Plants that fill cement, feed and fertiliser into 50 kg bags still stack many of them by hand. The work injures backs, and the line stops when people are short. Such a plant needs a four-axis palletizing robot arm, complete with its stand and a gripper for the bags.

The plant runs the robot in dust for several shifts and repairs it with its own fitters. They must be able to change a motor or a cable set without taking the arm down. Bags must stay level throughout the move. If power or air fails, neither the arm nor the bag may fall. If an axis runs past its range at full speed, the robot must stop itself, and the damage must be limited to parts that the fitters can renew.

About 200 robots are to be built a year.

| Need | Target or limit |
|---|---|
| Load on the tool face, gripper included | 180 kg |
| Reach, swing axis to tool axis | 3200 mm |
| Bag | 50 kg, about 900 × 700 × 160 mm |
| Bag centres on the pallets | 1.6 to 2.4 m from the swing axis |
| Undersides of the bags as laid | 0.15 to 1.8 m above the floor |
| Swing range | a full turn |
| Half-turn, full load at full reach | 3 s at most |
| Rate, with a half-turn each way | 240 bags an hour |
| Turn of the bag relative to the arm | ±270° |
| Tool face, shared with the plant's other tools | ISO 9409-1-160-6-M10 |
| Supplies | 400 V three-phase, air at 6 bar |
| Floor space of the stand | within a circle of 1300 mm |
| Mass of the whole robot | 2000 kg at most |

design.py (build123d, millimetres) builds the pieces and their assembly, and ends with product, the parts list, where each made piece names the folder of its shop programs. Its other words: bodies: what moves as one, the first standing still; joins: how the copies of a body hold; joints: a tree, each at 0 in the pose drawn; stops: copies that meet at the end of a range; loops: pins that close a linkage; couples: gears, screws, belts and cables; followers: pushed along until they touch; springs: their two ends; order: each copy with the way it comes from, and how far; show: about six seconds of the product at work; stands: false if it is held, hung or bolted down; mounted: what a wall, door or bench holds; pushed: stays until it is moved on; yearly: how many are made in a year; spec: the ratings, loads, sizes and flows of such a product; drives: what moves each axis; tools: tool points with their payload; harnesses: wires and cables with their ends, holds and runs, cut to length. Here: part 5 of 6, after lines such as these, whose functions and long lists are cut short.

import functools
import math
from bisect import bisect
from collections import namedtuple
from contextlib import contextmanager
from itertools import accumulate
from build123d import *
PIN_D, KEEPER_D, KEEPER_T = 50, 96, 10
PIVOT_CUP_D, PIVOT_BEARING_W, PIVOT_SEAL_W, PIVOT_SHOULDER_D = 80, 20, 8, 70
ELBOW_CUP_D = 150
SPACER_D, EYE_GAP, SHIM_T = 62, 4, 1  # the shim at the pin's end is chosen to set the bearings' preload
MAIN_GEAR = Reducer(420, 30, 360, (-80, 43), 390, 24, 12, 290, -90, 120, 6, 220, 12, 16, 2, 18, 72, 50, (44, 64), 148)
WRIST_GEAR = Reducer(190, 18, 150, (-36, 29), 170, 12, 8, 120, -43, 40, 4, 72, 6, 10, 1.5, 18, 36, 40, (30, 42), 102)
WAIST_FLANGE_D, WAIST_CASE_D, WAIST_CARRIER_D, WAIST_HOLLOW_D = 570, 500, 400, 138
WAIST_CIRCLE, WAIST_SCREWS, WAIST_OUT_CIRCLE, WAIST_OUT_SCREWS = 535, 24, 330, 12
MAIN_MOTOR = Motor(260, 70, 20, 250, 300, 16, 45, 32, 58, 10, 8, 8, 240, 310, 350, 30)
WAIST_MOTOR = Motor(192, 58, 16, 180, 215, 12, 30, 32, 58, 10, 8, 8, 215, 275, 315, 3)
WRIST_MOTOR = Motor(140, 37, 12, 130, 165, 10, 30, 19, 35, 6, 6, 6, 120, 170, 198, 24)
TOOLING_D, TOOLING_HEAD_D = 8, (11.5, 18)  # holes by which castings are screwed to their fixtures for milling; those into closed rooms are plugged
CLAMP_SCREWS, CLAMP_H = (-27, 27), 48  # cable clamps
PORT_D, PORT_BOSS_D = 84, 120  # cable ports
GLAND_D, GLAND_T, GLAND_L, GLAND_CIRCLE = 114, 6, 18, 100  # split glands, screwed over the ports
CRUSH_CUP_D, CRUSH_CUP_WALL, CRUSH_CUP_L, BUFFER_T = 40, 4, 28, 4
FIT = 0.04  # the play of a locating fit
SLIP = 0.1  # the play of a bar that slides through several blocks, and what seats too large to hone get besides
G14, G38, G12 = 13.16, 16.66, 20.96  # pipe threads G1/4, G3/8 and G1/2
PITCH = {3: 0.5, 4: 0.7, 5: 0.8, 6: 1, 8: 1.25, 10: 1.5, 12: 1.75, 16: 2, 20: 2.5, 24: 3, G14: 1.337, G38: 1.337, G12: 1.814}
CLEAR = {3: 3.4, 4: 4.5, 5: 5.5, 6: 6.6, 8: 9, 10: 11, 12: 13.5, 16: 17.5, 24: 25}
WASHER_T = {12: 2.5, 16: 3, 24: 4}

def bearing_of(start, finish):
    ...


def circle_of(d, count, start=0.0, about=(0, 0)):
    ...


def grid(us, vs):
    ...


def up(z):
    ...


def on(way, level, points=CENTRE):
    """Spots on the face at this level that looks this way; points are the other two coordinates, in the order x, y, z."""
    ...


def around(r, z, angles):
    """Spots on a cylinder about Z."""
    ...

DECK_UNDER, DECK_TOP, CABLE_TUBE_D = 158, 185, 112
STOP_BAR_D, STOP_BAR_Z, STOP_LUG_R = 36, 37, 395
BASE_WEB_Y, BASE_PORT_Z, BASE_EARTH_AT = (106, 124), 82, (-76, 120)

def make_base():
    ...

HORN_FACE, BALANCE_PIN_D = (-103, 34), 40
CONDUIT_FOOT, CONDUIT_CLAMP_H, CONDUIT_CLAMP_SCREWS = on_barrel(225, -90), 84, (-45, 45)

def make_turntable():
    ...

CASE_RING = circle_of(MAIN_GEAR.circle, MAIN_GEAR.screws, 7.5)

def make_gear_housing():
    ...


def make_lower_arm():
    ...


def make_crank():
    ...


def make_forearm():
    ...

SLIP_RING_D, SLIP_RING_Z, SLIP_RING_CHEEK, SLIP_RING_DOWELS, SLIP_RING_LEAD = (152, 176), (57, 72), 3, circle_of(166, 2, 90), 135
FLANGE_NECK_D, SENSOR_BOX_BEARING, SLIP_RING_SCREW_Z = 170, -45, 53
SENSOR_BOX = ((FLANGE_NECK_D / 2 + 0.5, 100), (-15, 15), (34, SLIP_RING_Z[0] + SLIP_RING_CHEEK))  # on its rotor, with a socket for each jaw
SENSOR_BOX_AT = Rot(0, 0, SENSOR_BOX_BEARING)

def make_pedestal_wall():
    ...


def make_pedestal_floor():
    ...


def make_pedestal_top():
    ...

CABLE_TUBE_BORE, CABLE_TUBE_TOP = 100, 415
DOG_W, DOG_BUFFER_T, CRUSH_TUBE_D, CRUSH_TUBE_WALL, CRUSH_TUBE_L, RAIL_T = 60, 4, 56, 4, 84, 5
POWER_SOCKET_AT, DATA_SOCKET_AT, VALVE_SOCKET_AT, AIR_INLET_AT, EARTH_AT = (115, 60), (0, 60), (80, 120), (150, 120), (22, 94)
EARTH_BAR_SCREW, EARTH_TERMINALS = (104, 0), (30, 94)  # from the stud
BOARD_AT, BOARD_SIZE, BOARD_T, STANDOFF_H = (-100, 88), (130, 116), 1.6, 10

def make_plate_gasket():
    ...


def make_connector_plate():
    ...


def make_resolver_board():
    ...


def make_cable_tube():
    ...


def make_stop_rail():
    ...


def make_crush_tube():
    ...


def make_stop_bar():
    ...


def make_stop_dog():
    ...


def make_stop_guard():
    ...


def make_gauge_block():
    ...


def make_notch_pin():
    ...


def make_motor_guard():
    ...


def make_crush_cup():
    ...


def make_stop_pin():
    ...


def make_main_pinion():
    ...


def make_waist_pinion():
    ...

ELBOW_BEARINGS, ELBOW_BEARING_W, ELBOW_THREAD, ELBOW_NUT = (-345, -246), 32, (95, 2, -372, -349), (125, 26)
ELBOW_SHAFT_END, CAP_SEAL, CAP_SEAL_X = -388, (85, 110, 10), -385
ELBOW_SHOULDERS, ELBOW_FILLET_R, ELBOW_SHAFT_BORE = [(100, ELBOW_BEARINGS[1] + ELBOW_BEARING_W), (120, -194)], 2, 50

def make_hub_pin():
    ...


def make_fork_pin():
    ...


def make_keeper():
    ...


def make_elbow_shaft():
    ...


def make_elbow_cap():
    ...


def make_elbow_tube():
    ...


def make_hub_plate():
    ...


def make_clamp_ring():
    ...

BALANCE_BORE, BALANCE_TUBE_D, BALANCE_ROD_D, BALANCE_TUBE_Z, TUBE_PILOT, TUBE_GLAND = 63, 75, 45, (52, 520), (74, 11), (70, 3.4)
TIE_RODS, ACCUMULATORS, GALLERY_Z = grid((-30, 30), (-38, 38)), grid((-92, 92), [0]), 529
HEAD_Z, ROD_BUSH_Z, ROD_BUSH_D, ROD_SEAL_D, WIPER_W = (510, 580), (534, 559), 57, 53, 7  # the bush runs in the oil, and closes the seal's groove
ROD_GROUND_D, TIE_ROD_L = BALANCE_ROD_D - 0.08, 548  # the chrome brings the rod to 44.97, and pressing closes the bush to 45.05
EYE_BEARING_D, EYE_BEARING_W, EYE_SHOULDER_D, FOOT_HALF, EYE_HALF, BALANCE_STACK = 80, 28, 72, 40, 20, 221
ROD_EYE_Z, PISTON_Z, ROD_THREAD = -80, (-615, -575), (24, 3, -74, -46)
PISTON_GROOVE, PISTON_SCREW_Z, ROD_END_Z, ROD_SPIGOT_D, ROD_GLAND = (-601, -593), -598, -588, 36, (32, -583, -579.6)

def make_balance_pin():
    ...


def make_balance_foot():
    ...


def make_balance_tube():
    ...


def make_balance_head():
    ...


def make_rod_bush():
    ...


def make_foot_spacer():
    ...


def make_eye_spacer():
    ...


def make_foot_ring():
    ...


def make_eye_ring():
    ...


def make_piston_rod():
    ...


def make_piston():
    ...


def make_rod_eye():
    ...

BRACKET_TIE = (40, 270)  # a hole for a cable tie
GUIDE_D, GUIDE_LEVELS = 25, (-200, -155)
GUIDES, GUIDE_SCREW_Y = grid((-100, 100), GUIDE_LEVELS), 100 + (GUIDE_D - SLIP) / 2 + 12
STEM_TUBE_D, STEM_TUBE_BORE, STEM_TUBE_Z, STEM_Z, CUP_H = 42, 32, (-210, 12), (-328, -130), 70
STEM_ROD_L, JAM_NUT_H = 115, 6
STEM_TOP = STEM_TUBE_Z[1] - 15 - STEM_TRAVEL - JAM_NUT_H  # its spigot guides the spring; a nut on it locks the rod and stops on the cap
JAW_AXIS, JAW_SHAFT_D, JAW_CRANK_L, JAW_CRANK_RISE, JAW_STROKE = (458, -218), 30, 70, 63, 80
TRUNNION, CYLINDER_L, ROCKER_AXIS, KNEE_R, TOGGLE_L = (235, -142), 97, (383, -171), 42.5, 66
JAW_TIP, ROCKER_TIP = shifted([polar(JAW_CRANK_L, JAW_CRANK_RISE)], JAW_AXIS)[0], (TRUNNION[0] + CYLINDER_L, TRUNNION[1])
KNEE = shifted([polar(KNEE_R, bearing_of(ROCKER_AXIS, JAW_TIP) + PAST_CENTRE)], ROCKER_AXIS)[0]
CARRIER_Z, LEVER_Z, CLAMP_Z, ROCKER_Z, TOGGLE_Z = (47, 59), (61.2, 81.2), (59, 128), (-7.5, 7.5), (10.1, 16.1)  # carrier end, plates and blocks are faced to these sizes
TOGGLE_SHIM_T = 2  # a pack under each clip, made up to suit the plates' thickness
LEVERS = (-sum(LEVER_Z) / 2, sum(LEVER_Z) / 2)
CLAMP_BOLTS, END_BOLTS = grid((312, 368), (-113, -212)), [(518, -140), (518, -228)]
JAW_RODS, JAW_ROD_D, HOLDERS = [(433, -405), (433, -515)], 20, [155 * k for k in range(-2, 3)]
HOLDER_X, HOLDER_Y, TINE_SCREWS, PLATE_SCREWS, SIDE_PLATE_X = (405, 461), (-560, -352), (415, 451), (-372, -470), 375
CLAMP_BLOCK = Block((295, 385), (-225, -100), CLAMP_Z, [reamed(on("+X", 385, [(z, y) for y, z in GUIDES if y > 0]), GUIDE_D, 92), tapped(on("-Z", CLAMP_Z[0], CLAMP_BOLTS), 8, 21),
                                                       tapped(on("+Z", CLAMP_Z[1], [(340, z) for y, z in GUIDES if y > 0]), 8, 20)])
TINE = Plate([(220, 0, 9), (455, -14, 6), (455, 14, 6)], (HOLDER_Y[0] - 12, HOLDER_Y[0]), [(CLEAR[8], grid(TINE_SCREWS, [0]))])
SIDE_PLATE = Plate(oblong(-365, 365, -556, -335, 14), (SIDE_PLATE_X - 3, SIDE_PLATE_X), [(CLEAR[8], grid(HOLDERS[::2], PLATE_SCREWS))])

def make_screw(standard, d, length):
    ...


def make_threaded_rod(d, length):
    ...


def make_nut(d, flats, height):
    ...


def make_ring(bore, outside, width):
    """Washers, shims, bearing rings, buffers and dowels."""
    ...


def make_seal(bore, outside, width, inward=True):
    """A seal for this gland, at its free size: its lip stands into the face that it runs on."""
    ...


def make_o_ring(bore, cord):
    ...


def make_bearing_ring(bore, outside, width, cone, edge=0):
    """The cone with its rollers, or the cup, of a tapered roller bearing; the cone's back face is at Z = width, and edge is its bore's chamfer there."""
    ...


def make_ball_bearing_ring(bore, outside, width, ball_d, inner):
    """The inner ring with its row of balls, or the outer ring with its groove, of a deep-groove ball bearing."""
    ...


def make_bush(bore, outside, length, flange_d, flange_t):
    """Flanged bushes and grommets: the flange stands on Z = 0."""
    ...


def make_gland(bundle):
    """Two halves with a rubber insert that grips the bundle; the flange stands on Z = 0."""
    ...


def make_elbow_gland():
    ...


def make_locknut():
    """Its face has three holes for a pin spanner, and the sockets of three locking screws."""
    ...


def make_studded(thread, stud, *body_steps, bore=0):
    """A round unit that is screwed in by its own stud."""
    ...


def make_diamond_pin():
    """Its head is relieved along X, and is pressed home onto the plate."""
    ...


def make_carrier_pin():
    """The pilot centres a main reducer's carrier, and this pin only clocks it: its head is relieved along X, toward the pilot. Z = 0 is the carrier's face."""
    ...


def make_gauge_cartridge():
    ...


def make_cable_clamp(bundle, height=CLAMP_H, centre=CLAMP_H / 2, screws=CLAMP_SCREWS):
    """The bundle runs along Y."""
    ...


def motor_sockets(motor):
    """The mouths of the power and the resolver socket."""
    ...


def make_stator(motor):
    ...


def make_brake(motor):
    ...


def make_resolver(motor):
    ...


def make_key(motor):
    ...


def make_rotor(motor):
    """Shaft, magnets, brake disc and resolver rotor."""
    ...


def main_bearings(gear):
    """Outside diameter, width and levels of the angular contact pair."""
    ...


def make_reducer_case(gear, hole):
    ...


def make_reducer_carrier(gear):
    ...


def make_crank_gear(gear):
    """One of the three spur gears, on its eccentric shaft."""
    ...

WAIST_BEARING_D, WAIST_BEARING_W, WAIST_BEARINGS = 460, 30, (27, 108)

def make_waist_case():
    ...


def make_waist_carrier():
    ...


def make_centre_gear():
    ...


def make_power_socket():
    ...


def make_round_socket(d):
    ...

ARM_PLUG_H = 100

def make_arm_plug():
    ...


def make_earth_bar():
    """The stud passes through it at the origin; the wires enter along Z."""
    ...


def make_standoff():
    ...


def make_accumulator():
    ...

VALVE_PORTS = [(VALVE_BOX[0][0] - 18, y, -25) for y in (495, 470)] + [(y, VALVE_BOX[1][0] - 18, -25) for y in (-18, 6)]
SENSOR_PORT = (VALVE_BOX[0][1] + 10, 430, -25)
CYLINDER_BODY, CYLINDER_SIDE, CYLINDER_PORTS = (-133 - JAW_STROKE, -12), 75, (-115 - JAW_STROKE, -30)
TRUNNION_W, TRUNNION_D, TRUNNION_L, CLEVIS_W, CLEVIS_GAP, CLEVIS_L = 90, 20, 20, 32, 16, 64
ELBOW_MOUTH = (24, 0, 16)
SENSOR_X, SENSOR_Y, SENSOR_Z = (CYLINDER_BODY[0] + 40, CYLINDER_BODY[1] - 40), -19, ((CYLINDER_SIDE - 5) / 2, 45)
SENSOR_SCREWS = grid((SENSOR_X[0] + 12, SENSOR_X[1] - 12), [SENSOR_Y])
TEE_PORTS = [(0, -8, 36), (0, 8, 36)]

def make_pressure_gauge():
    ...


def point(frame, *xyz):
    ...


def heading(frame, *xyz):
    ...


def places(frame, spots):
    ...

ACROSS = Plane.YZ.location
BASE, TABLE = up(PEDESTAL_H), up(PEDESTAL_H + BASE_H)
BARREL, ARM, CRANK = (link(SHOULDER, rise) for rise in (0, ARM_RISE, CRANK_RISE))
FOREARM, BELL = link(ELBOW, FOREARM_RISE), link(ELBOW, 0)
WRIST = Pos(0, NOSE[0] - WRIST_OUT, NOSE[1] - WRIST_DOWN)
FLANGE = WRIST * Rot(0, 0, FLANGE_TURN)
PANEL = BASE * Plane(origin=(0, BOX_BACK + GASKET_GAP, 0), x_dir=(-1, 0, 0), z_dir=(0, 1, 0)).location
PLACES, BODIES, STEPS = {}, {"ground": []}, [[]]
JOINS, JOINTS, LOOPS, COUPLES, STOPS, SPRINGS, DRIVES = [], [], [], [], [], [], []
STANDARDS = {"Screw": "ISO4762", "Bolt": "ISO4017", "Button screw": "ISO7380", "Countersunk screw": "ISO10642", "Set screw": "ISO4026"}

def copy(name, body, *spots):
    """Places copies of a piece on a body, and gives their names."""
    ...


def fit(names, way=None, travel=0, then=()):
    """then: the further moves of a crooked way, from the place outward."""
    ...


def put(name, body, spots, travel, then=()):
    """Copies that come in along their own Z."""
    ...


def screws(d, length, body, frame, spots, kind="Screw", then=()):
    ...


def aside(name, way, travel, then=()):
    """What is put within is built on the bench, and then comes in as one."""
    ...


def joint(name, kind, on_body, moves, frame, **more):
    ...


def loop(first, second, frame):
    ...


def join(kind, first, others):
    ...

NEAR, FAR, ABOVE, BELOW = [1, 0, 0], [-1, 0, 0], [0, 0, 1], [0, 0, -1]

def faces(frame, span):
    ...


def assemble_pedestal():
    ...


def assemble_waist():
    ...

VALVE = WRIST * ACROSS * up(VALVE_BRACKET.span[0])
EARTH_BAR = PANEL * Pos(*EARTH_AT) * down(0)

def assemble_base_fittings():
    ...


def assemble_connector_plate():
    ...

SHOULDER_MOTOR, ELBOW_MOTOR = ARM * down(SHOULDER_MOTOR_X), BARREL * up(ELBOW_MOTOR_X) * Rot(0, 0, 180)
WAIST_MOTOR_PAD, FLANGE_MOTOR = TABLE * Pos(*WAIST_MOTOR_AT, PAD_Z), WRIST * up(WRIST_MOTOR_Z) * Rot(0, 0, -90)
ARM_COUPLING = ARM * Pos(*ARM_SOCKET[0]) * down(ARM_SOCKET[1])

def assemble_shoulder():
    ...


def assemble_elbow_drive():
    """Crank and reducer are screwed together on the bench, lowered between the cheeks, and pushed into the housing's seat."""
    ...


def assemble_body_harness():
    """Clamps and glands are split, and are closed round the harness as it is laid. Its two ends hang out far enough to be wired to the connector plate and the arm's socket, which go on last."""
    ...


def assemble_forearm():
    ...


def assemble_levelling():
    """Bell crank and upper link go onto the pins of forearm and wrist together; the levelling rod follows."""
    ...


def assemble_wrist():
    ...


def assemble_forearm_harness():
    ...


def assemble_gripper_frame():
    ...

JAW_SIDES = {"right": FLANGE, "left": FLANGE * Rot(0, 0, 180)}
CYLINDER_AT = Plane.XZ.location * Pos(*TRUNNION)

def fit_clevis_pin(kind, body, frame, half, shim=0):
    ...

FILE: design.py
def assemble_toggle(hand, side):
    """Cylinder, rocker, links and crank; gives the crank."""
    frame, cylinder, outward = side * Plane.XZ.location, side * CYLINDER_AT, heading(side, 1, 0, 0)
    jaw, barrel, piston, rocker, links = (f"{hand} {part}" for part in ("jaw", "cylinder", "piston", "rocker", "links"))
    knee = frame * Pos(*KNEE) * Rot(0, 0, bearing_of(KNEE, JAW_TIP))
    unit = fit(copy("Cylinder barrel", barrel, cylinder) + copy("Cylinder rod", piston, cylinder))
    put("Jaw sensor", barrel, [cylinder], 10)
    screws(3, 16, barrel, cylinder, on("+Z", SENSOR_Z[1], SENSOR_SCREWS))
    for x, toward in zip(CYLINDER_PORTS, (heading(FLANGE, 0, 1, 0), heading(side, -1, 0, 0))):
        put("Elbow fitting", barrel, [Plane(point(cylinder, x, CYLINDER_SIDE / 2, 0), toward, ABOVE).location], 10)
    with aside(rocker, outward, 50):
        plate = fit(copy("Rocker", rocker, frame))
        for name, spot in (("Rocker shaft", frame * Pos(*ROCKER_AXIS)), ("Clevis bush", frame * Pos(*ROCKER_TIP, ROCKER_Z[0])), ("Toggle bush", knee * up(ROCKER_Z[0]))):
            join("press", plate, put(name, rocker, [spot], 70))
    fit_clevis_pin("Clevis", piston, frame * Pos(*ROCKER_TIP), CLEVIS_W / 2)
    put("Knee washer", links, faces(knee, (WASHER_T[12] - TOGGLE_Z[0], TOGGLE_Z[0] - WASHER_T[12])), 10)
    put("Toggle link", links, faces(knee, (-TOGGLE_Z[0], TOGGLE_Z[0])), 10)
    fit_clevis_pin("Toggle", links, knee, TOGGLE_Z[1], TOGGLE_SHIM_T)
    with aside(f"{hand} crank", outward, 40):
        crank = fit(copy("Jaw crank", jaw, frame))
        join("press", crank, put("Toggle bush", jaw, [frame * Pos(*JAW_TIP, ROCKER_Z[0])], 20))
    fit_clevis_pin("Toggle", links, frame * Pos(*JAW_TIP), TOGGLE_Z[1], TOGGLE_SHIM_T)
    for name, parent, axis in ((jaw, "flange", JAW_AXIS), (barrel, "flange", TRUNNION), (rocker, "flange", ROCKER_AXIS), (links, rocker, KNEE)):
        joint(name, "hinge", parent, name, frame * Pos(*axis))
    joint(piston, "slide", barrel, piston, cylinder * ACROSS, range=[0, JAW_STROKE])
    loop(piston, rocker, frame * Pos(*ROCKER_TIP))
    loop(links, jaw, frame * Pos(*JAW_TIP))
    STOPS.extend({"joint": piston, "at": at, "between": unit[::-1]} for at in (0, JAW_STROKE))
    DRIVES.append({"joint": piston, "by": unit, "rated": 1680, "peak": 1870, "speed": 300})
    return crank


def assemble_jaw(hand, side):
    frame, jaw = side * Plane.XZ.location, f"{hand} jaw"
    outward, shaft = heading(side, 1, 0, 0), frame * Pos(*JAW_AXIS)
    with aside(f"{hand} carrier", outward, 400):
        crank = assemble_toggle(hand, side)
        for sign, way, back, block in ((1, "+Z", "-Z", frame), (-1, "-Z", "+Z", frame * Pos(sum(CLAMP_BLOCK.xs), 0) * Rot(0, 180, 0))):
            with aside(f"{hand} carrier plate {way}", heading(frame, 0, 0, sign), 25):
                plate = fit(copy("Carrier plate", "flange", frame * up(min(sign * z for z in CARRIER_Z))))
                join("press", plate, put("Jaw bush", "flange", places(frame, on(way, sign * CARRIER_Z[1], [JAW_AXIS])), 14))
                for name, at in (("Trunnion bush", TRUNNION), ("Rocker bush", ROCKER_AXIS)):
                    join("press", plate, put(name, "flange", places(frame, on(back, sign * CARRIER_Z[0], [at])), 14))
                put("Clamp block", "flange", [block], 10)
                screws(8, 30, "flange", block, on("-Z", CARRIER_Z[0], CLAMP_BOLTS))
        fit(copy("Carrier end", "flange", frame), outward, 25)
        for sign, way in ((1, "+Z"), (-1, "-Z")):
            screws(8, 30, "flange", frame, on(way, sign * CARRIER_Z[1], END_BOLTS))
        put("Jaw shaft", jaw, [shaft], 150)
        join("press", crank, put("Dowel 10x50", jaw, places(shaft, on("-X", 25)), 56, [[0, 0, -40]]))
    for way, z in (("-Z", -GUIDE_SCREW_Y), ("+Z", GUIDE_SCREW_Y)):
        screws(8, 12, "flange", frame, on(way, z, grid([sum(CLAMP_BLOCK.xs) / 2], GUIDE_LEVELS)), "Set screw")
    for z in (LEVER_Z[0], -LEVER_Z[1]):
        lever = fit(copy("Jaw lever", jaw, frame * up(z)), heading(frame, 0, 0, math.copysign(1, z)), 26)
        join("press", lever, put("Dowel 10x70", jaw, places(shaft, on("+X", -32, [(0, z + 10)])), 75))
    with aside(f"{hand} comb", BELOW, 210):
        fit(copy("Side plate", jaw, side * ACROSS))
        put("Plate spacer", jaw, places(side, on("+X", SIDE_PLATE_X, SIDE_PLATE.holes[0][1])), 10)
        fit(copy("Tine holder", jaw, *(frame * up(z) for z in HOLDERS)), outward, 10)
        screws(8, 50, jaw, side, on("-X", SIDE_PLATE.span[0], SIDE_PLATE.holes[0][1]), "Button screw")
        fit(copy("Tine", jaw, *(side * Pos(0, y) for y in HOLDERS)), BELOW, 10)
        screws(8, 25, jaw, side, on("-Z", TINE.span[0], grid(TINE_SCREWS, HOLDERS)), "Button screw")
    put("Jaw rod", jaw, [frame * Pos(*at) for at in JAW_RODS], 662)
    screws(8, 12, jaw, frame, on("+X", JAW_RODS[0][0] + (JAW_ROD_D - SLIP) / 2 + 12, grid([y for _, y in JAW_RODS], [*HOLDERS, *LEVERS])), "Set screw")


assemble_pedestal()
assemble_waist()
assemble_base_fittings()
assemble_shoulder()
assemble_elbow_drive()
assemble_body_harness()
assemble_connector_plate()
assemble_forearm()
assemble_wrist()
assemble_levelling()
assemble_forearm_harness()
assemble_gripper_frame()
for jaw_side in JAW_SIDES.items():
    assemble_jaw(*jaw_side)
fit(copy("Bag", "flange", FLANGE * up(HOLDER_Y[0])), heading(FLANGE, 0, 1, 0), 850)

# ---------------------------------------------------------------- pieces
ORANGE, BLACK, GREY, RED = "#e06a1c paint", "#1c1c1e paint", "#8a8d90 paint", "#b3161e paint"
MADE = [
    ("mild steel S235", BLACK, "Pedestal floor", "Pedestal wall", "Pedestal top", "Valve bracket"),
    ("mild steel S235", ORANGE, "Motor guard"),
    ("mild steel S235", GREY, "Stop guard"),
    ("mild steel S235", "yellow zinc steel", "Stop rail"),
    ("ductile iron", BLACK, "Base"),
    ("ductile iron", ORANGE, "Turntable", "Crank"),
    ("aluminium A356", ORANGE, "Gear housing", "Lower arm", "Drive rod", "Levelling rod", "Bell crank", "Wrist body"),
    ("aluminium A356", BLACK, "Forearm"),
    ("steel C45", "blackened steel", "Stop dog", "Gauge block", "Stop pin", "Notch pin", "Cable tube", "Spacer", "Fork sleeve", "Wrist sleeve", "Foot spacer", "Eye spacer", "Rod eye", "Jaw crank",
     "Rocker", "Toggle link"),
    ("steel C45", ORANGE, "Keeper", "Fixed keeper"),
    ("structural steel S355", BLACK, "Balance foot", "Balance tube", "Balance head"),
    ("alloy steel 42CrMo4", "blackened steel", "Link pin", "Rod pin", "Lug pin", "Hub pin", "Fork pin", "Wrist pin", "Balance pin", "Elbow shaft", "Stop bar", "Rocker shaft"),
    ("alloy steel 42CrMo4", "chrome", "Piston rod"),
    ("cast iron", "cast iron", "Piston"),
    ("phosphor bronze", "bronze", "Rod bush"),
    ("acetal (POM)", "black plastic", "Foot ring", "Eye ring"),
    ("case-hardening steel 16MnCr5", "steel", "Main pinion", "Waist pinion", "Wrist pinion"),
    ("aluminium 6061-T6", BLACK, "Link tube", "Link end", "Hub plate", "Elbow tube", "Crush tube"),
    ("aluminium 6061-T6", GREY, "Clamp ring"),
    ("aluminium 6061-T6", ORANGE, "Elbow cap"),
    ("aluminium 6061-T6", RED, "Jaw lever", "Stem cap"),
    ("aluminium 6061-T6", "aluminium", "Connector plate", "Motor stool", "Adapter", "Frame plate", "Hanger", "Cross bar", "Stem tube", "Carrier plate", "Carrier end", "Clamp block",
     "Tine holder", "Plate spacer"),
    ("aluminium 6061-T6", "#1c1c1e anodised", "Stem", "Crush cup"),
    ("foam", "black rubber", "Plate gasket"),
    ("aluminium 7075-T6", "aluminium", "Tool flange"),
    ("aluminium 5052-H32", "aluminium", "Rating plate"),
    ("stainless steel 304", "stainless steel", "Guide bar", "Jaw rod", "Tine", "Side plate"),
    ("stainless steel 420", "stainless steel", "Jaw shaft", "Swivel liner"),
    ("spring steel", "steel", "Stem spring"),
    ("FR4", "green plastic", "Resolver board"),
]
PIECES = {name: {"folder": name.lower().replace(" ", "_"), "material": material, "finish": finish} for material, finish, *names in MADE for name in names}


def thread(male, d, z0, z1, at=(0, 0), pitch=None):
    return {"male": male, "d": d, "pitch": pitch or PITCH[d], "from": [*at, z0], "to": [*at, z1]}


def buy(name, what, material, finish, grams, *threads, **more):
    PIECES[name] = {"bought": what, "material": material, "finish": finish, "grams": grams, **({"threads": threads} if threads else {}), **more}


def buy_motor(size, motor, what, kg):
    for part, share in (("stator", 560), ("rotor", 240), ("brake", 160), ("resolver", 40)):
        buy(f"{size} motor {part}", f"AC servo motor {what}, 400 V, with 24 V brake, resolver, thermistor and oil-tight shaft", "steel", "steel" if part == "rotor" else BLACK, share * kg)
    PIECES[f"{size} motor rotor"]["threads"] = [thread(False, motor.shaft_screw, -motor.shaft_l, 3 * motor.shaft_screw - motor.shaft_l)]


def buy_reducer(size, gear, what, kg):
    for part, share in (("case", 350), ("carrier", 520), ("bearing", 30), ("crank gear", 22)):
        buy(f"{size} reducer {part}", what, "steel", "blackened steel" if part == "case" else "steel", share * kg)
    buy(f"{size} reducer seal", what, "rubber NBR", "black rubber", 4 * kg)
    PIECES[f"{size} reducer carrier"]["threads"] = [thread(False, gear.out_screw, gear.carrier_z, gear.carrier_z + 2 * gear.out_screw, at) for at in circle_of(gear.out_circle, gear.out_screws, 15)]


# The joints' top speeds ask 3264, 3183 and 4050 rpm. The windings, 1.7 and 1.3 N m an ampere, then give 340 V at most.
buy_motor("Waist", WAIST_MOTOR, "28 Nm 16.5 A to 3300 rpm, 9.7 kW in duty S3 40%, 60 Nm peak", 24)
buy_motor("Main", MAIN_MOTOR, "32 Nm 19 A to 3300 rpm, 11 kW in duty S3 40%, 90 Nm peak", 36)
buy_motor("Wrist", WRIST_MOTOR, "7 Nm 5.4 A to 4200 rpm, 3 kW in duty S3 40%, 20 Nm peak", 9)
buy_reducer("Shoulder", MAIN_GEAR, "cycloidal reducer 201:1, 5400 Nm, 13500 Nm peak, case with through holes", 62)
buy_reducer("Elbow", MAIN_GEAR, "cycloidal reducer 201:1, 5400 Nm, 13500 Nm peak, case with tapped holes", 62)
buy_reducer("Wrist", WRIST_GEAR, "cycloidal reducer 81:1, 450 Nm", 9)
PIECES["Shoulder reducer case"]["finish"] = ORANGE
PIECES["Elbow reducer case"]["threads"] = [thread(False, 12, 0, -MAIN_GEAR.flange_t, at) for at in CASE_RING]
WAIST_REDUCER = "hollow cycloidal reducer 36:1, 4900 Nm, with centre gear"
buy("Waist reducer case", WAIST_REDUCER, "steel", "blackened steel", 38000)
buy("Waist reducer carrier", WAIST_REDUCER, "steel", "steel", 45000, *(thread(False, 16, 0, 32, at) for at in circle_of(WAIST_OUT_CIRCLE, WAIST_OUT_SCREWS)))
buy("Waist reducer centre gear", WAIST_REDUCER, "steel", "steel", 14000)
buy("Waist reducer bearing", WAIST_REDUCER, "steel", "steel", 5500)
buy("Waist reducer seal", WAIST_REDUCER, "rubber NBR", "black rubber", 500)
for ring_name in ("inner", "outer"):
    buy(f"Centre bearing {ring_name} ring", "ball bearing 61826, 130x165x18", "steel", "steel", 460)
    buy(f"Eye bearing {ring_name} ring", "sealed spherical roller bearing BS2-2208-2RS, 40x80x28", "steel", "steel", 290)
for ring_name in ("cone", "cup"):
    buy(f"Pivot bearing {ring_name}", "tapered roller bearing 32010, 50x80x20", "steel", "steel", 190)
    buy(f"Elbow bearing {ring_name}", "tapered roller bearing 32020, 100x150x32", "steel", "steel", 950)
for rubber_part in [("Pivot seal", "lip seal 62x80x8", 25), ("Elbow seal", "lip seal 120x150x12", 100), ("Tube seal", "lip seal 110x130x12", 70), ("Swivel seal", "rotary seal 136x144x4, PTFE-faced", 9),
                    ("Swivel wiper", "wiper ring 136x144x3", 7), ("Rod seal", "rod seal 45x53x8", 8), ("Rod wiper", "metal-cased wiper 45x53x7", 15), ("Piston seal", "piston seal 53x63x8", 9),
                    ("Tube O-ring", "O-ring 70x2.5, 90 Shore", 2), ("Rod O-ring", "O-ring 32x2.5, 90 Shore", 1), ("Cap seal", "lip seal 85x110x10", 50), ("Stem wiper", "metal-cased wiper 30x38x4", 4),
                    ("Tube grommet", "split ribbed grommet for a bore of 100, with a lip for a bundle of 30", 160), ("Hole plug", "sealing plug for a hole of 8, 9.4 over its ribs", 1),
                    ("Port cap", "ribbed blind grommet 84", 140), ("Access cap", "blind grommet 20", 14)]:
    buy(*rubber_part[:2], "rubber NBR", "black rubber", rubber_part[2])
buy("Dog buffer", "polyurethane flanged bush 35x48, flange 56x4", "rubber", "black rubber", 11)
for gland_name, gland_size in [("Base", "a bundle of 30"), ("Cable", "a bundle of 14"), ("Nose", "a bundle of 18"), ("Hood", "conduit 70")]:
    buy(f"{gland_name} gland", f"split flange gland with sealing insert and gasket, for {gland_size}", "PA6", "black plastic", 140)
buy("Elbow gland", "split conduit gland 66x40 with sealing insert", "PA6", "black plastic", 60)
buy("Buffer", "polyurethane plug buffer 40x4 for a bore of 32", "rubber", "black rubber", 9)
buy("Cup", "bell pad 174 with stud M12", "rubber", "#c8202a rubber", 380, thread(True, 12, 0, 18))
buy("Shim", "shim ring DIN 988 37x47x1", "steel", "steel", 5)
buy("Locknut", "precision shaft nut M95x2, 125x26, with three axial locking screws", "steel", "steel", 1000, thread(False, ELBOW_THREAD[0], 0, ELBOW_NUT[1], pitch=ELBOW_THREAD[1]))
buy("Grease nipple", "grease nipple DIN 71412 A M8", "steel", "zinc steel", 5, thread(True, 8, 0, -6))
buy("Toggle shim", "shim rings DIN 988 12x18, a pack of 2 nominal", "steel", "steel", 2)
buy("Stem bush", "dry-running polymer bush 30x34x30", "acetal (POM)", "#d8c88a plastic", 9)
for part_name in ("stator", "rotor"):
    buy(f"Slip ring {part_name}", "through-bore slip ring 144x176x15, 4 ways, 24 V 2 A, sealed, with two M8 sockets on its rotor", "aluminium", "aluminium", 200)
PIECES["Slip ring rotor"]["threads"] = [{**thread(False, 6, 0, 0), **{key: point(SENSOR_BOX_AT, x, 0, SLIP_RING_SCREW_Z) for key, x in zip(("from", "to"), SENSOR_BOX[0])}}]
buy("Jaw sensor", "magnetic position sensor for a cylinder's slot, range 96, 24 V, 4 to 20 mA, with lead and M8 plug", "PA6", "black plastic", 30)
buy("Earth bar", "earth bar with six screw terminals for 6 mm2", "brass", "brass", 90)
for bush_name, bush_size, bush_grams in [("Jaw", "flanged plain bush 30x34x12", 28), ("Trunnion", "flanged plain bush 20x23x12", 14), ("Rocker", "flanged plain bush 16x18x12", 8),
                                        ("Clevis", "plain bush 16x18x15", 6), ("Toggle", "plain bush 12x14x15", 5)]:
    buy(f"{bush_name} bush", f"{bush_size}, steel-backed PTFE", "steel", "bronze", bush_grams)
buy("Diamond pin", "shouldered diamond locating pin 20, shank 12 s6", "steel", "steel", 55)
buy("Diamond pin 16x32", "hardened diamond locating pin 16x32, head 16 e7, shank 16 p6", "steel", "steel", 40)
buy("Filling valve", "hydraulic test and filling coupling G1/4 with check valve and cap, 400 bar", "steel", "zinc steel", 70, thread(True, G14, 0, -10))
buy("Pressure gauge", "glycerine-filled pressure gauge 50, 250 bar, G1/4", "steel", "stainless steel", 150, thread(True, G14, 0, -10))
buy("Bursting disc", "bursting disc plug G1/4, 210 bar", "steel", "zinc steel", 35, thread(True, G14, 0, -10))
buy("Breather", "breather filter G1/4, 10 micron", "brass", "bronze", 30, thread(True, G14, 0, -8))
buy("Hood plug", "blanking plug G1/2 for a spare line", "brass", "nickel", 60, thread(True, G12, 0, -12))
buy("Key 10x8", "parallel key DIN 6885 B 10x8x40", "steel", "steel", 25)
buy("Key 6x6", "parallel key DIN 6885 B 6x6x22", "steel", "steel", 6)
buy("Socket plug", "socket plug DIN 906 G1/4", "steel", "zinc steel", 8, thread(True, G14, 0, -10))
buy("Air fitting", "push-in fitting G1/4 for tube 10", "brass", "nickel", 22, thread(True, G14, 0, -8))
buy("Tee fitting", "push-in Y fitting G1/4 for two tubes 8", "brass", "nickel", 45, thread(True, G14, 0, -8))
buy("Elbow fitting", "push-in swivel elbow G3/8 for tube 8", "brass", "nickel", 40, thread(True, G38, 0, -8))
buy("Air inlet", "bulkhead air inlet G1/2 with push-in end for tube 10", "brass", "nickel", 80, thread(True, G12, 0, -16))
buy("Inlet nut", "backnut G1/2", "brass", "nickel", 15, thread(False, G12, 0, 6))
buy("Earth stud", "earth stud M8", "brass", "brass", 25, thread(True, 8, 0, -18))
buy("Gauge cartridge", "mastering gauge cartridge M10 with sprung pin and cap", "steel", "zinc steel", 45, thread(True, 10, 0, -20))
buy("Standoff", "spacer bolt M3x10, male and female", "brass", "brass", 2, thread(True, 3, 0, -5), thread(False, 3, STANDOFF_H, 3))
buy("Motor socket", "heavy-duty panel socket 16B, modular: 12 poles 690 V 40 A, 12 poles 10 A, and a leading earth contact for 6 mm2", "aluminium", GREY, 230)
buy("Data socket", "M23 panel socket, 12 poles", "brass", "nickel", 60)
buy("Valve socket", "M12 panel feed-through, 8 poles, A-coded", "brass", "nickel", 35)
for half_name in ("socket", "plug"):
    buy(f"Arm {half_name}", "heavy-duty connector 16B with locking levers, modular: 6 poles 500 V 16 A, 17 screened poles, and an air coupling", "aluminium", BLACK, 250)
buy("Harness clamp", "split block clamp for a bundle of 30", "PP", "black plastic", 70)
buy("Wrist clamp", "split block clamp for a bundle of 20", "PP", "black plastic", 80)
buy("Conduit clamp", "split conduit clamp for conduit 70", "PA6", "black plastic", 160)
buy("Accumulator", "hydraulic piston accumulator 0.95 l, 250 bar, G1/2, with nitrogen at 70 bar", "steel", BLACK, 5600, thread(True, G12, 0, -14))
buy("Valve block", "5/2 bistable solenoid valve 24 V 3 W with pressure switch, gauge and a port for two sensors", "aluminium", "aluminium", 1100)
JAW_CYLINDER = "pneumatic cylinder ISO 15552, 63 x 80, cushioned, with magnetic piston, front trunnion MT5 and rod clevis ISO 8140"
buy("Cylinder barrel", JAW_CYLINDER, "aluminium", "aluminium", 2300,
    *({"male": False, "d": G38, "pitch": PITCH[G38], "from": [x, CYLINDER_SIDE / 2, 0], "to": [x, CYLINDER_SIDE / 2 - 11, 0]} for x in CYLINDER_PORTS),
    *(thread(False, 3, SENSOR_Z[0], SENSOR_Z[0] - 7, at) for at in SENSOR_SCREWS))
buy("Cylinder rod", JAW_CYLINDER, "steel", "chrome", 1100)
buy("Clevis pin", "clevis pin 16x36 with groove", "steel", "zinc steel", 65)
buy("Toggle pin", "clevis pin 12x38 with groove", "steel", "zinc steel", 40)
buy("Bag", "woven bag, 50 kg", "fabric", "#f2c21a plastic", 50000, prop=True)
PIECES.update({name: {"bought": what} for name, what in {"Nut M8": "ISO4032 M8", "Nut M10": "ISO4032 M10", "Knee washer": "ISO7089 M12", "Toggle clip": "DIN6799 9", "Locking nut M12": "ISO7040 M12",
                                                         "Tie rod": f"ROD M10x{TIE_ROD_L}", "Stem rod": f"ROD M12x{STEM_ROD_L}", "Jam nut M12": "ISO4035 M12", "Clevis clip": "DIN6799 12"}.items()})
PIECES.update({name: {"bought": "ISO2338 " + name.split()[1]} for name in PLACES if name.startswith("Dowel")})
PIECES.update({f"Washer M{d}": {"bought": f"ISO7089 M{d}"} for d in WASHER_T})
PIECES.update({name: {"bought": f"{STANDARDS[kind]} {size}", "finish": "blackened steel"} for name in PLACES for kind, _, size in [name.rpartition(" ")] if kind in STANDARDS})
for screw_finish, *screw_names in [("zinc steel", "Bolt M24x55", "Screw M16x45", "Screw M8x40"), (ORANGE, "Screw M12x45", "Screw M12x50", "Screw M12x100", "Washer M12", "Countersunk screw M12x30")]:
    for screw_name in screw_names:
        PIECES[screw_name]["finish"] = screw_finish
PIECES["Elbow shaft"]["threads"] = [thread(True, ELBOW_THREAD[0], *ELBOW_THREAD[2:], pitch=ELBOW_THREAD[1])]
PIECES["Piston rod"]["threads"] = [thread(True, ROD_THREAD[0], *ROD_THREAD[2:])]
PIECES["Balance foot"]["threads"] = [thread(False, 10, 62, 41, at) for at in TIE_RODS]
PIECES["Stem"]["threads"] = [thread(False, 12, z, z + way * 24) for z, way in ((STEM_Z[0], 1), (STEM_TOP, -1))]
PIECES["Rod eye"]["threads"] = [thread(False, ROD_THREAD[0], ROD_EYE_Z, -EYE_BEARING_D / 2)]

# ---------------------------------------------------------------- wiring
# The cabinet is left out. Its servo drives feed the motor socket: 400 V three-phase, 15.5, 17.5, 17.5 and 5 A at the joints' rated torques, and 24 V, 1 A to each brake.
# Its stop circuit takes torque and brake voltage away. 24 V, 0.5 A and RS-485 reach the resolver board by the data socket;
# the board drives each resolver from its own amplifier, and reads them and the thermistors.
# The valve socket carries two 24 V outputs of 0.15 A, the pressure switch, and each jaw's position, which comes through the slip ring and the valve block.
# The arm moves off only when both pistons are within 2 of home, where the toggles lie past centre.
# The cabinet fuses each of these lines. The motor socket's leading earth contact, the four motors' earth cores and the base each have a terminal on the earth bar.
# Each resolver's screen has a pole in every plug, and reaches the connector plate through the board's corner posts.
# The motor lines are loose single cores in a sleeve. At the waist 715 mm lie on the axis, so 183 degrees are 256 a metre; the cores bear 800, the signal cables 350.
# The forearm's harness is plugged to the body's at the head of the lower arm.
DATA_NETS, VALVE_NETS = ("+24V", "GND", "RS485_A", "RS485_B"), ("IO_24V", "JAWS_OPEN", "IO_0V", "JAWS_SHUT", "AIR_OK", "JAW1_AT", "JAW2_AT")
COLOURS = ("white", "brown", "green", "yellow", "grey", "pink", "blue", "red", "black")
AXES = [("Waist motor brake-1", WAIST_MOTOR, WAIST_MOTOR_PAD, 15.5), ("Main motor brake-1", MAIN_MOTOR, SHOULDER_MOTOR, 17.5), ("Main motor brake-2", MAIN_MOTOR, ELBOW_MOTOR, 17.5),
        ("Wrist motor brake-1", WRIST_MOTOR, FLANGE_MOTOR, 5)]


def resolver_nets(axis):
    return f"EXC{axis}", f"EXC_RET{axis}", f"SIN{axis}", f"SIN_RET{axis}", f"COS{axis}", f"COS_RET{axis}", f"TEMP{axis}", "GND", "SHIELD"


def end(copy_name, by, frame, at, out, **more):
    return {"on": copy_name, "by": by, "at": point(frame, *at), "out": heading(frame, *out), **more}


def place_of(copy_name):
    name, _, number = copy_name.rpartition("-")
    return PLACES[name][int(number) - 1]


def fitting(copy_name):
    return end(copy_name, "fitting", place_of(copy_name), (0, 0, 20), (0, 0, 1))


def clamped(copy_name, height=CLAMP_H):
    return {"by": copy_name, "at": point(place_of(copy_name), 0, 0, height / 2), "along": heading(place_of(copy_name), 0, 1, 0)}


def gripped(copy_name):
    return {"by": copy_name, "at": point(place_of(copy_name), 0, 0, -6), "along": heading(place_of(copy_name))}


def cable(kind, d, start, finish, nets, first):
    """first: the pin of its first core at the start."""
    return {"kind": kind, "d": d, "from": start, "to": finish, "cores": [[net, str(first + k), str(k + 1), colour, 0.1] for k, (net, colour) in enumerate(zip(nets, COLOURS))]}


def hose(start, finish, d=10):
    return {"kind": f"blue PU hose {d}x{d // 2 + 2}", "d": d, "from": start, "to": finish}


def motor_ends(axis):
    brake, motor, frame, _ = AXES[axis - 1]
    return {f"{name}{axis}": end(brake, plug, frame, at, (1, 0, 0)) for name, plug, at in zip(("motor", "resolver"), ("M23 6", "M23 12"), motor_sockets(motor))}


def motor_wires(axis, start, finish, earth=None):
    """earth: the terminal at which the earth core starts, if it isn't with the others."""
    amps = AXES[axis - 1][-1]
    size = 4 if amps > 8 else 0.75
    cores = [(f"U{axis}", size, "brown", amps), (f"V{axis}", size, "black", amps), ("PE", size, "green-yellow", 0), (f"BRAKE{axis}", 0.75, "red", 1), ("BRAKE_0V", 0.75, "blue", 1), (f"W{axis}", size, "grey", amps)]
    return [[net, earth if earth and net == "PE" else f"{start}.{k}", f"{finish}.{k}", f"{mm2} mm2 flex 600 V {colour}", load] for k, (net, mm2, colour, load) in enumerate(cores, 1)]


def resolver_cable(axis, start, finish, first=1):
    return cable("8x0.14 screened twisted-pair robot cable with drain wire", 5.4, start, finish, resolver_nets(axis), first)


def valve_cable(start, finish, first=1):
    return cable("7x0.25 robot cable", 5.6, start, finish, VALVE_NETS, first)


def earth_terminal(x):
    return end("Earth bar-1", "ferrule", EARTH_BAR, (x, 0, 13), (0, 0, 1), row=NEAR, pitch=10)


def body_harness():
    ends = {"air in": end("Air inlet-1", "fitting", PANEL, (*AIR_INLET_AT, -11), (0, 0, -1)), "io": end("Valve socket-1", "M12 8", PANEL, (*VALVE_SOCKET_AT, -9), (0, 0, -1)),
            "air": end("Arm socket-1", "fitting", ARM_COUPLING, (30, 0, -16), (0, 0, -1)), "earth": earth_terminal(sum(EARTH_TERMINALS) / 2), **motor_ends(1), **motor_ends(2), **motor_ends(3)}
    ends |= {name: end("Arm socket-1", "ferrule", ARM_COUPLING, (x, 0, -11), (0, 0, -1), row=heading(ARM, 0, 1, 0), pitch=4) for name, x in (("motor4", 10), ("resolver4", -10), ("valve", -30))}
    wires, cables = [], [hose("air in", "air"), valve_cable("io", "valve")]
    for n in (1, 2, 3, 4):
        ends |= {f"drive{n}": end("Motor socket-1", "ferrule", PANEL * Pos(*POWER_SOCKET_AT), (15 * (n - 2.5), 0, -11), (0, 0, -1), row=ABOVE, pitch=5.5),
                 f"board{n}": {"board": "Resolver board-1", "ref": f"J{n + 1}", "keyed": "numbered sleeves and stepped lengths"}}
        wires += motor_wires(n, f"drive{n}", f"motor{n}", f"earth.{n}")
        cables += [resolver_cable(n, f"board{n}", f"resolver{n}")]
    holds = {"base": gripped("Base gland-1"), "branch": clamped("Harness clamp-1"), "twist": clamped("Harness clamp-2"), "cheek": clamped("Conduit clamp-1", CONDUIT_CLAMP_H),
             "hood": gripped("Hood gland-1"), "neck": gripped("Cable gland-1"), "arm foot": gripped("Cable gland-2"), "arm head": {"at": point(ARM, 860, 0, -310), "along": heading(ARM, 1, 0, 0)},
             "power": {"at": point(BASE, 30, 305, 50), "along": [-1, 0.2, 0]}, "signal": {"at": point(BASE, -30, 290, 110), "along": [1, 0.2, 0]}}
    runs = [{"via": [start, length, "power"], "cover": "ties"} for start, length in (("drive1", 205), ("drive2", 215), ("drive3", 230), ("drive4", 240), ("earth", 200))]
    runs += [["io", 185, "power"], ["air in", 270, "power"]]
    runs += [[f"board{n}", length, "signal"] for n, length in enumerate((175, 190, 260, 250), 1)] + [
        {"via": ["power", 350, point(BASE, 135, 250, 55), point(BASE, 65, 195, 70), "base"], "cover": "ties"},  # both loops let the plate come 200 off the box
        {"via": ["signal", 330, point(BASE, -130, 240, 100), point(BASE, -65, 190, 88), "base"], "cover": "ties"},
        {"via": ["base", 930, point(BASE, 0, 35, 110), point(BASE, 0, 0, 200), point(BASE, 0, 0, 500), "twist"], "cover": "braid"},
        {"via": ["twist", 425, point(TABLE, 0, -85, 690), "branch"], "cover": "braid"},
        {"via": ["branch", 535, point(TABLE, 20, -145, 380), point(TABLE, 110, -50, 345), point(TABLE, 110, 90, 355), "motor1"], "cover": "braid"},
        ["branch", 440, point(TABLE, 20, -140, 390), point(TABLE, 90, -50, 365), point(TABLE, 90, 50, 360), "resolver1"],
        {"via": ["branch", 405, point(TABLE, 20, -150, 370), point(TABLE, 150, -80, 365), "neck"], "cover": "braid"},
        {"via": ["neck", 685, [600, -60, 1200], [690, -20, 1330], "motor3"], "cover": "braid"}, ["neck", 630, [600, -70, 1170], [690, -50, 1290], "resolver3"],
        {"via": ["branch", 425, point(TABLE, -40, -178, 330), point(TABLE, -32, -265, 262), "cheek"], "cover": "braid"},
        {"via": ["cheek", 970, [20, -375, 1480], [10, -400, 1740], "hood"], "cover": "conduit 53"},
        {"via": ["hood", 400, "arm foot"], "cover": "braid"},
        {"via": ["arm foot", 255, "motor2"], "cover": "braid"}, ["arm foot", 255, "resolver2"],
        {"via": ["hood", 400, point(ARM, 720, 60, -380), "arm head"], "cover": "braid"}, {"via": ["arm head", 205, "motor4"], "cover": "sleeve"}, *(["arm head", length, name] for name, length in (("air", 220), ("resolver4", 190), ("valve", 180)))]
    return {"name": "Body", "after": "Hood gland-1", "ends": ends, "holds": holds, "runs": runs, "wires": wires, "cables": cables}


def forearm_harness():
    ends = {"plug": end("Arm socket-1", "heavy-duty", ARM_COUPLING, (0, 0, ARM_PLUG_H), (0, 0, 1), drawn="Arm plug-1"), **motor_ends(4),
            "air": end("Valve block-1", "fitting", VALVE, VALVE_PORTS[0], (-1, 0, 0)), "valve": end("Valve block-1", "M12 8", VALVE, VALVE_PORTS[1], (-1, 0, 0))}
    runs = [{"via": ["plug", 505, point(ARM, 1105, 0, -700), "elbow"], "cover": "conduit 29"},
            {"via": ["elbow", 1565, point(FOREARM, 0, 0, -170), point(FOREARM, 200, 0, -10), point(FOREARM, 900, 6, 10), "nose"], "cover": "braid"},
            {"via": ["nose", 765, point(WRIST, -260, 470, 390), point(WRIST, -260, 180, 260), "wrist"], "cover": "braid"},
            ["wrist", 480, point(WRIST, -171, -220, 370), "air"], ["wrist", 350, point(WRIST, -171, -200, 360), "valve"],
            {"via": ["wrist", 395, "motor4"], "cover": "braid"}, ["wrist", 345, "resolver4"]]
    return {"name": "Forearm", "after": "Wrist clamp-1", "ends": ends, "holds": {"elbow": gripped("Elbow gland-1"), "nose": gripped("Nose gland-1"), "wrist": clamped("Wrist clamp-1")}, "runs": runs,
            "wires": motor_wires(4, "plug", "motor4"), "cables": [hose("plug", "air"), resolver_cable(4, "plug", "resolver4", 7), valve_cable("plug", "valve", 16)]}


def cylinder_hose(number, port):
    """From the tool flange, down through the frame plate, to one end of a jaw's cylinder."""
    sign, tee, elbow = 3 - 2 * number, f"Tee fitting-{port + 1}", f"Elbow fitting-{2 * number + port - 1}"
    way = [(30 - 60 * port, 175, 20), (15 * sign, 145 + 25 * port, -35), *([(sign * 45, 95, -72), (sign * 110, 15, -80)] if port else [(sign * 35, 95, -90)])]
    return {"name": f"Cylinder hose {number}{'AB'[port]}", "cables": [hose("flange", "cylinder", 8)], "runs": [["flange", ((315, 425), (310, 415))[number - 1][port], *(point(FLANGE, *p) for p in way), "cylinder"]],
            "ends": {"flange": end(tee, "fitting", place_of(tee), TEE_PORTS[2 - number], (0, 0, 1)), "cylinder": end(elbow, "fitting", place_of(elbow), ELBOW_MOUTH, (1, 0, 0))}}


def sensor_lead(number):
    """From the slip ring's rotor, down through the frame plate, to a jaw's sensor."""
    sensor = f"Jaw sensor-{number}"
    way = [(110, -165, 30), (20, -165, -20), (-15, -110, -110)] + ([(-10, -55, -155)], [(25, -30, -120), (20, 35, -155)])[number - 1]
    return {"name": f"Sensor lead {number}", "cables": [cable("3x0.14 robot cable", 3.4, "ring", "sensor", ("IO_24V", f"JAW{number}_AT", "IO_0V"), 1)],
            "runs": [["ring", (475, 610)[number - 1], *(point(FLANGE, *p) for p in way), "sensor"]],
            "ends": {"ring": end("Slip ring rotor-1", "M8 3", FLANGE * SENSOR_BOX_AT, (SENSOR_BOX[0][1], 14 * (1.5 - number), 44), (1, 0, 0), keyed="numbered sleeves"),
                     "sensor": end(sensor, "lead", place_of(sensor), (SENSOR_X[0], SENSOR_Y, SENSOR_Z[1] - 4), (-1, 0, 0))}}


def slip_ring_lead():
    (at, way), = around(SLIP_RING_D[1] / 2, sum(SLIP_RING_Z) / 2, [SLIP_RING_LEAD])
    return {"name": "Slip ring lead", "cables": [cable("4x0.25 cable", 4.4, "ring", "valve", ("IO_24V", "JAW2_AT", "IO_0V", "JAW1_AT"), 1)],
            "holds": {"tie": {"tie": "Valve bracket-1", "at": point(VALVE, BRACKET_TIE[0] + 12.5, BRACKET_TIE[1], 4), "along": ABOVE}},
            "runs": [["ring", 280, point(WRIST, -128, 92, 110), "tie", 190, "valve"]],
            "ends": {"ring": end("Slip ring stator-1", "lead", WRIST, at, way), "valve": end("Valve block-1", "M8 4", VALVE, SENSOR_PORT, (1, 0, 0))}}

HARNESSES = [
    *map(sensor_lead, (1, 2)),
    slip_ring_lead(),
    *(cylinder_hose(number, port) for number, port in grid((1, 2), (0, 1))),
    body_harness(),
    forearm_harness(),
    {"name": "Data", "after": "Resolver board-1", "ends": {"socket": end("Data socket-1", "solder", PANEL, (*DATA_SOCKET_AT, -9), (0, 0, -1), row=NEAR, pitch=3), "board": {"board": "Resolver board-1", "ref": "J1"}},
     "runs": [{"via": ["socket", 170, "board"], "cover": "twisted"}], "wires": [[net, f"socket.{k}", f"board.{k}", f"AWG22 {colour}", 0.5] for k, (net, colour) in enumerate(zip(DATA_NETS, ("red", "black", "green", "yellow")), 1)]},
    {"name": "Earth", "after": "Resolver board-1", "runs": [["socket", 90, "bar"]], "wires": [["PE", "socket.1", "bar.1", "6 mm2 flex green-yellow 600 V"]],
     "ends": {"socket": end("Motor socket-1", "ferrule", PANEL * Pos(*POWER_SOCKET_AT), (37, -10, -11), (0, 0, -1)), "bar": earth_terminal(EARTH_TERMINALS[1] - 6)}},
    {"name": "Base earth", "after": "Hood gland-1", "runs": [["bar", 520, point(BASE, -60, 360, 135), point(BASE, -190, 230, 135), "base"]], "wires": [["PE", "bar.1", "base.1", "6 mm2 flex green-yellow 600 V"]],
     "ends": {"bar": earth_terminal(EARTH_TERMINALS[0] + 6), "base": end("Screw M8x16-1", "ring M8", BASE, (BASE_EARTH_AT[0], BASE_WEB_Y[1], BASE_EARTH_AT[1]), (-1, 0, 0), row=[0, 1, 0])}},
    *({"name": f"Valve hose {k + 1}", "ends": {"valve": end("Valve block-1", "fitting", VALVE, VALVE_PORTS[k + 2], (0, -1, 0)), "swivel": fitting(f"Air fitting-{k + 1}")},
       "runs": [["valve", 345 - 25 * k, point(WRIST, -200, 25 * k, 250), "swivel"]], "cables": [hose("valve", "swivel")]} for k in (0, 1)),
]


def copies(name, piece):
    return [piece.moved(place) for place in PLACES[name]]


if __name__ == "__main__":
    assembly = Compound(children=[
        *copies("Pedestal floor", make_pedestal_floor()),  # Pedestal floor
        *copies("Pedestal wall", make_pedestal_wall()),  # Pedestal wall
        *copies("Pedestal top", make_pedestal_top()),  # Pedestal top
        *copies("Dowel 20x45", make_ring(0, 20, 45)),  # Dowel 20x45
        *copies("Diamond pin", make_diamond_pin()),  # Diamond pin
        *copies("Turntable", make_turntable()),  # Turntable
        *copies("Hole plug", make_ring(0, TOOLING_D + 1.4, 7)),  # Hole plug
        *copies("Tube seal", make_seal(CABLE_TUBE_D - 2, 130, 12)),  # Tube seal
        *copies("Centre bearing outer ring", make_ball_bearing_ring(130, 165, 18, 10, False)),  # Centre bearing outer ring
        *copies("Centre bearing inner ring", make_ball_bearing_ring(130, 165, 18, 10, True)),  # Centre bearing inner ring
        *copies("Waist reducer case", make_waist_case()),  # Waist reducer case
        *copies("Waist reducer centre gear", make_centre_gear()),  # Waist reducer centre gear
        *copies("Waist reducer carrier", make_waist_carrier()),  # Waist reducer carrier
        *copies("Waist reducer bearing", make_ring(WAIST_CARRIER_D, WAIST_BEARING_D, WAIST_BEARING_W)),  # Waist reducer bearing
        *copies("Waist reducer seal", make_seal(WAIST_CARRIER_D, WAIST_BEARING_D, 12)),  # Waist reducer seal
        *copies("Screw M12x55", make_screw("ISO4762", 12, 55)),  # Screw M12x55
        *copies("Base", make_base()),  # Base
        *copies("Screw M16x50", make_screw("ISO4762", 16, 50)),  # Screw M16x50
        *copies("Cable tube", make_cable_tube()),  # Cable tube
        *copies("Tube grommet", make_bush(32, CABLE_TUBE_BORE + 1.5, GLAND_L, 108, GLAND_T)),  # Tube grommet
        *copies("Base gland", make_gland(30)),  # Base gland
        *copies("Harness clamp", make_cable_clamp(30)),  # Harness clamp
        *copies("Screw M6x60", make_screw("ISO4762", 6, 60)),  # Screw M6x60
        *copies("Washer M24", make_ring(25, 44, WASHER_T[24])),  # Washer M24
        *copies("Bolt M24x55", make_screw("ISO4017", 24, 55)),  # Bolt M24x55
        *copies("Waist motor stator", make_stator(WAIST_MOTOR)),  # Waist motor stator
        *copies("Waist motor rotor", make_rotor(WAIST_MOTOR)),  # Waist motor rotor
        *copies("Waist motor brake", make_brake(WAIST_MOTOR)),  # Waist motor brake
        *copies("Waist motor resolver", make_resolver(WAIST_MOTOR)),  # Waist motor resolver
        *copies("Key 10x8", make_key(MAIN_MOTOR)),  # Key 10x8
        *copies("Waist pinion", make_waist_pinion()),  # Waist pinion
        *copies("Screw M8x30", make_screw("ISO4762", 8, 30)),  # Screw M8x30
        *copies("Screw M12x30", make_screw("ISO4762", 12, 30)),  # Screw M12x30
        *copies("Socket plug", make_screw("ISO4026", G14, 10)),  # Socket plug
        *copies("Cable gland", make_gland(14)),  # Cable gland
        *copies("Nose gland", make_gland(18)),  # Nose gland
        *copies("Stop rail", make_stop_rail()),  # Stop rail
        *copies("Countersunk screw M6x20", make_screw("ISO10642", 6, 20)),  # Countersunk screw M6x20
        *copies("Stop dog", make_stop_dog()),  # Stop dog
        *copies("Crush tube", make_crush_tube()),  # Crush tube
        *copies("Dog buffer", make_bush(STOP_BAR_D - 1, CRUSH_TUBE_D - 2 * CRUSH_TUBE_WALL + 0.4, 4, CRUSH_TUBE_D, DOG_BUFFER_T)),  # Dog buffer
        *copies("Stop bar", make_stop_bar()),  # Stop bar
        *copies("Set screw M8x16", make_screw("ISO4026", 8, 16)),  # Set screw M8x16
        *copies("Stop guard", make_stop_guard()),  # Stop guard
        *copies("Screw M6x16", make_screw("ISO4762", 6, 16)),  # Screw M6x16
        *copies("Screw M6x20", make_screw("ISO4762", 6, 20)),  # Screw M6x20
        *copies("Gauge block", make_gauge_block()),  # Gauge block
        *copies("Screw M8x40", make_screw("ISO4762", 8, 40)),  # Screw M8x40
        *copies("Gauge cartridge", make_gauge_cartridge()),  # Gauge cartridge
        *copies("Crush cup", make_crush_cup()),  # Crush cup
        *copies("Buffer", make_bush(0, CRUSH_CUP_D - 2 * CRUSH_CUP_WALL + 0.5, 3, CRUSH_CUP_D, BUFFER_T)),  # Buffer
        *copies("Button screw M8x16", make_screw("ISO7380", 8, 16)),  # Button screw M8x16
        *copies("Lower arm", make_lower_arm()),  # Lower arm
        *copies("Shoulder reducer case", make_reducer_case(MAIN_GEAR, CLEAR[12])),  # Shoulder reducer case
        *copies("Shoulder reducer carrier", make_reducer_carrier(MAIN_GEAR)),  # Shoulder reducer carrier
        *copies("Shoulder reducer bearing", make_ring(MAIN_GEAR.carrier_d + FIT, *main_bearings(MAIN_GEAR)[:2])),  # Shoulder reducer bearing
        *copies("Shoulder reducer seal", make_seal(MAIN_GEAR.carrier_d, main_bearings(MAIN_GEAR)[0], 8)),  # Shoulder reducer seal
        *copies("Shoulder reducer crank gear", make_crank_gear(MAIN_GEAR)),  # Shoulder reducer crank gear
        *copies("Stop pin", make_stop_pin()),  # Stop pin
        *copies("Screw M16x80", make_screw("ISO4762", 16, 80)),  # Screw M16x80
        *copies("Diamond pin 16x32", make_carrier_pin()),  # Diamond pin 16x32
        *copies("Notch pin", make_notch_pin()),  # Notch pin
        *copies("Elbow bearing cup", make_bearing_ring(100, ELBOW_CUP_D, ELBOW_BEARING_W, False)),  # Elbow bearing cup
        *copies("Elbow bearing cone", make_bearing_ring(100, ELBOW_CUP_D, ELBOW_BEARING_W, True, ELBOW_FILLET_R)),  # Elbow bearing cone
        *copies("Elbow seal", make_seal(120, ELBOW_CUP_D, 12)),  # Elbow seal
        *copies("Hood gland", make_gland(70)),  # Hood gland
        *copies("Hood plug", make_studded(G12, 12, (34, 16))),  # Hood plug
        *copies("Arm socket", make_power_socket()),  # Arm socket
        *copies("Screw M4x10", make_screw("ISO4762", 4, 10)),  # Screw M4x10
        *copies("Arm plug", make_arm_plug()),  # Arm plug
        *copies("Balance head", make_balance_head()),  # Balance head
        *copies("Rod seal", make_seal(BALANCE_ROD_D, ROD_SEAL_D, 8)),  # Rod seal
        *copies("Rod bush", make_rod_bush()),  # Rod bush
        *copies("Rod wiper", make_seal(BALANCE_ROD_D, ROD_SEAL_D, WIPER_W)),  # Rod wiper
        *copies("Bursting disc", make_studded(G14, 10, (19, 12))),  # Bursting disc
        *copies("Filling valve", make_studded(G14, 10, (19, 8), (17, 36))),  # Filling valve
        *copies("Pressure gauge", make_pressure_gauge()),  # Pressure gauge
        *copies("Piston rod", make_piston_rod()),  # Piston rod
        *copies("Piston", make_piston()),  # Piston
        *copies("Rod O-ring", make_o_ring(ROD_GLAND[0], 2.5)),  # Rod O-ring
        *copies("Screw M16x40", make_screw("ISO4762", 16, 40)),  # Screw M16x40
        *copies("Piston seal", make_seal(53, BALANCE_BORE, 8, False)),  # Piston seal
        *copies("Rod eye", make_rod_eye()),  # Rod eye
        *copies("Tube O-ring", make_o_ring(TUBE_GLAND[0], 2.5)),  # Tube O-ring
        *copies("Balance tube", make_balance_tube()),  # Balance tube
        *copies("Balance foot", make_balance_foot()),  # Balance foot
        *copies("Breather", make_studded(G14, 8, (18, 6), (24, 26))),  # Breather
        *copies("Tie rod", make_threaded_rod(10, TIE_ROD_L)),  # Tie rod
        *copies("Nut M10", make_nut(10, 16, 8.4)),  # Nut M10
        *copies("Accumulator", make_accumulator()),  # Accumulator
        *copies("Eye bearing outer ring", make_ring(58.06, EYE_BEARING_D, EYE_BEARING_W)),  # Eye bearing outer ring
        *copies("Eye bearing inner ring", make_ring(BALANCE_PIN_D, 58, EYE_BEARING_W)),  # Eye bearing inner ring
        *copies("Foot ring", make_foot_ring()),  # Foot ring
        *copies("Foot spacer", make_foot_spacer()),  # Foot spacer
        *copies("Eye ring", make_eye_ring()),  # Eye ring
        *copies("Eye spacer", make_eye_spacer()),  # Eye spacer
        *copies("Balance pin", make_balance_pin()),  # Balance pin
        *copies("Keeper", make_keeper()),  # Keeper
        *copies("Countersunk screw M12x30", make_screw("ISO10642", 12, 30)),  # Countersunk screw M12x30
        *copies("Washer M16", make_ring(17, 30, WASHER_T[16])),  # Washer M16
        *copies("Screw M16x70", make_screw("ISO4762", 16, 70)),  # Screw M16x70
        *copies("Main motor stator", make_stator(MAIN_MOTOR)),  # Main motor stator
        *copies("Main motor rotor", make_rotor(MAIN_MOTOR)),  # Main motor rotor
        *copies("Main motor brake", make_brake(MAIN_MOTOR)),  # Main motor brake
        *copies("Main motor resolver", make_resolver(MAIN_MOTOR)),  # Main motor resolver
        *copies("Main pinion", make_main_pinion()),  # Main pinion
        *copies("Screw M8x70", make_screw("ISO4762", 8, 70)),  # Screw M8x70
        *copies("Screw M16x45", make_screw("ISO4762", 16, 45)),  # Screw M16x45
        *copies("Conduit clamp", make_cable_clamp(70, CONDUIT_CLAMP_H, CONDUIT_CLAMP_H / 2, CONDUIT_CLAMP_SCREWS)),  # Conduit clamp
        *copies("Screw M6x100", make_screw("ISO4762", 6, 100)),  # Screw M6x100
        *copies("Gear housing", make_gear_housing()),  # Gear housing
        *copies("Washer M12", make_ring(13, 24, WASHER_T[12])),  # Washer M12
        *copies("Screw M12x45", make_screw("ISO4762", 12, 45)),  # Screw M12x45
        *copies("Elbow reducer case", make_reducer_case(MAIN_GEAR, 12)),  # Elbow reducer case
        *copies("Elbow reducer carrier", make_reducer_carrier(MAIN_GEAR)),  # Elbow reducer carrier
        *copies("Elbow reducer bearing", make_ring(MAIN_GEAR.carrier_d + FIT, *main_bearings(MAIN_GEAR)[:2])),  # Elbow reducer bearing
        *copies("Elbow reducer seal", make_seal(MAIN_GEAR.carrier_d, main_bearings(MAIN_GEAR)[0], 8)),  # Elbow reducer seal
        *copies("Elbow reducer crank gear", make_crank_gear(MAIN_GEAR)),  # Elbow reducer crank gear
        *copies("Crank", make_crank()),  # Crank
        *copies("Screw M16x55", make_screw("ISO4762", 16, 55)),  # Screw M16x55
        *copies("Pivot bearing cup", make_bearing_ring(PIN_D, PIVOT_CUP_D, PIVOT_BEARING_W, False)),  # Pivot bearing cup
        *copies("Pivot bearing cone", make_bearing_ring(PIN_D, PIVOT_CUP_D, PIVOT_BEARING_W, True)),  # Pivot bearing cone
        *copies("Pivot seal", make_seal(SPACER_D, PIVOT_CUP_D, PIVOT_SEAL_W)),  # Pivot seal
        *copies("Screw M12x100", make_screw("ISO4762", 12, 100)),  # Screw M12x100
        *copies("Motor guard", make_motor_guard()),  # Motor guard
        *copies("Screw M12x50", make_screw("ISO4762", 12, 50)),  # Screw M12x50
        *copies("Connector plate", make_connector_plate()),  # Connector plate
        *copies("Plate gasket", make_plate_gasket()),  # Plate gasket
        *copies("Motor socket", make_power_socket()),  # Motor socket
        *copies("Data socket", make_round_socket(23)),  # Data socket
        *copies("Screw M3x8", make_screw("ISO4762", 3, 8)),  # Screw M3x8
        *copies("Valve socket", make_round_socket(16)),  # Valve socket
        *copies("Air inlet", make_studded(G12, 16, (28, 12), (18, 34), bore=8)),  # Air inlet
        *copies("Earth stud", make_studded(8, 18, (16, 6), (8, 24))),  # Earth stud
        *copies("Earth bar", make_earth_bar()),  # Earth bar
        *copies("Screw M4x8", make_screw("ISO4762", 4, 8)),  # Screw M4x8
        *copies("Screw M8x16", make_screw("ISO4762", 8, 16)),  # Screw M8x16
        *copies("Inlet nut", make_nut(G12, 27, 6)),  # Inlet nut
        *copies("Nut M8", make_nut(8, 13, 6.8)),  # Nut M8
        *copies("Standoff", make_standoff()),  # Standoff
        *copies("Resolver board", make_resolver_board()),  # Resolver board
        *copies("Forearm", make_forearm()),  # Forearm
        *copies("Elbow shaft", make_elbow_shaft()),  # Elbow shaft
        *copies("Port cap", make_bush(0, PORT_D + 2, GLAND_L, 108, 8)),  # Port cap
        *copies("Hub plate", make_hub_plate()),  # Hub plate
        *copies("Hub pin", make_hub_pin()),  # Hub pin
        *copies("Fork pin", make_fork_pin()),  # Fork pin
        *copies("Clamp ring", make_clamp_ring()),  # Clamp ring
        *copies("Countersunk screw M8x35", make_screw("ISO10642", 8, 35)),  # Countersunk screw M8x35
        *copies("Locknut", make_locknut()),  # Locknut
        *copies("Elbow cap", make_elbow_cap()),  # Elbow cap
        *copies("Cap seal", make_seal(*CAP_SEAL)),  # Cap seal
        *copies("Grease nipple", make_studded(8, 6, (10, 4), (6.5, 11))),  # Grease nipple
        *copies("Elbow tube", make_elbow_tube()),  # Elbow tube
        *copies("Elbow gland", make_elbow_gland()),  # Elbow gland
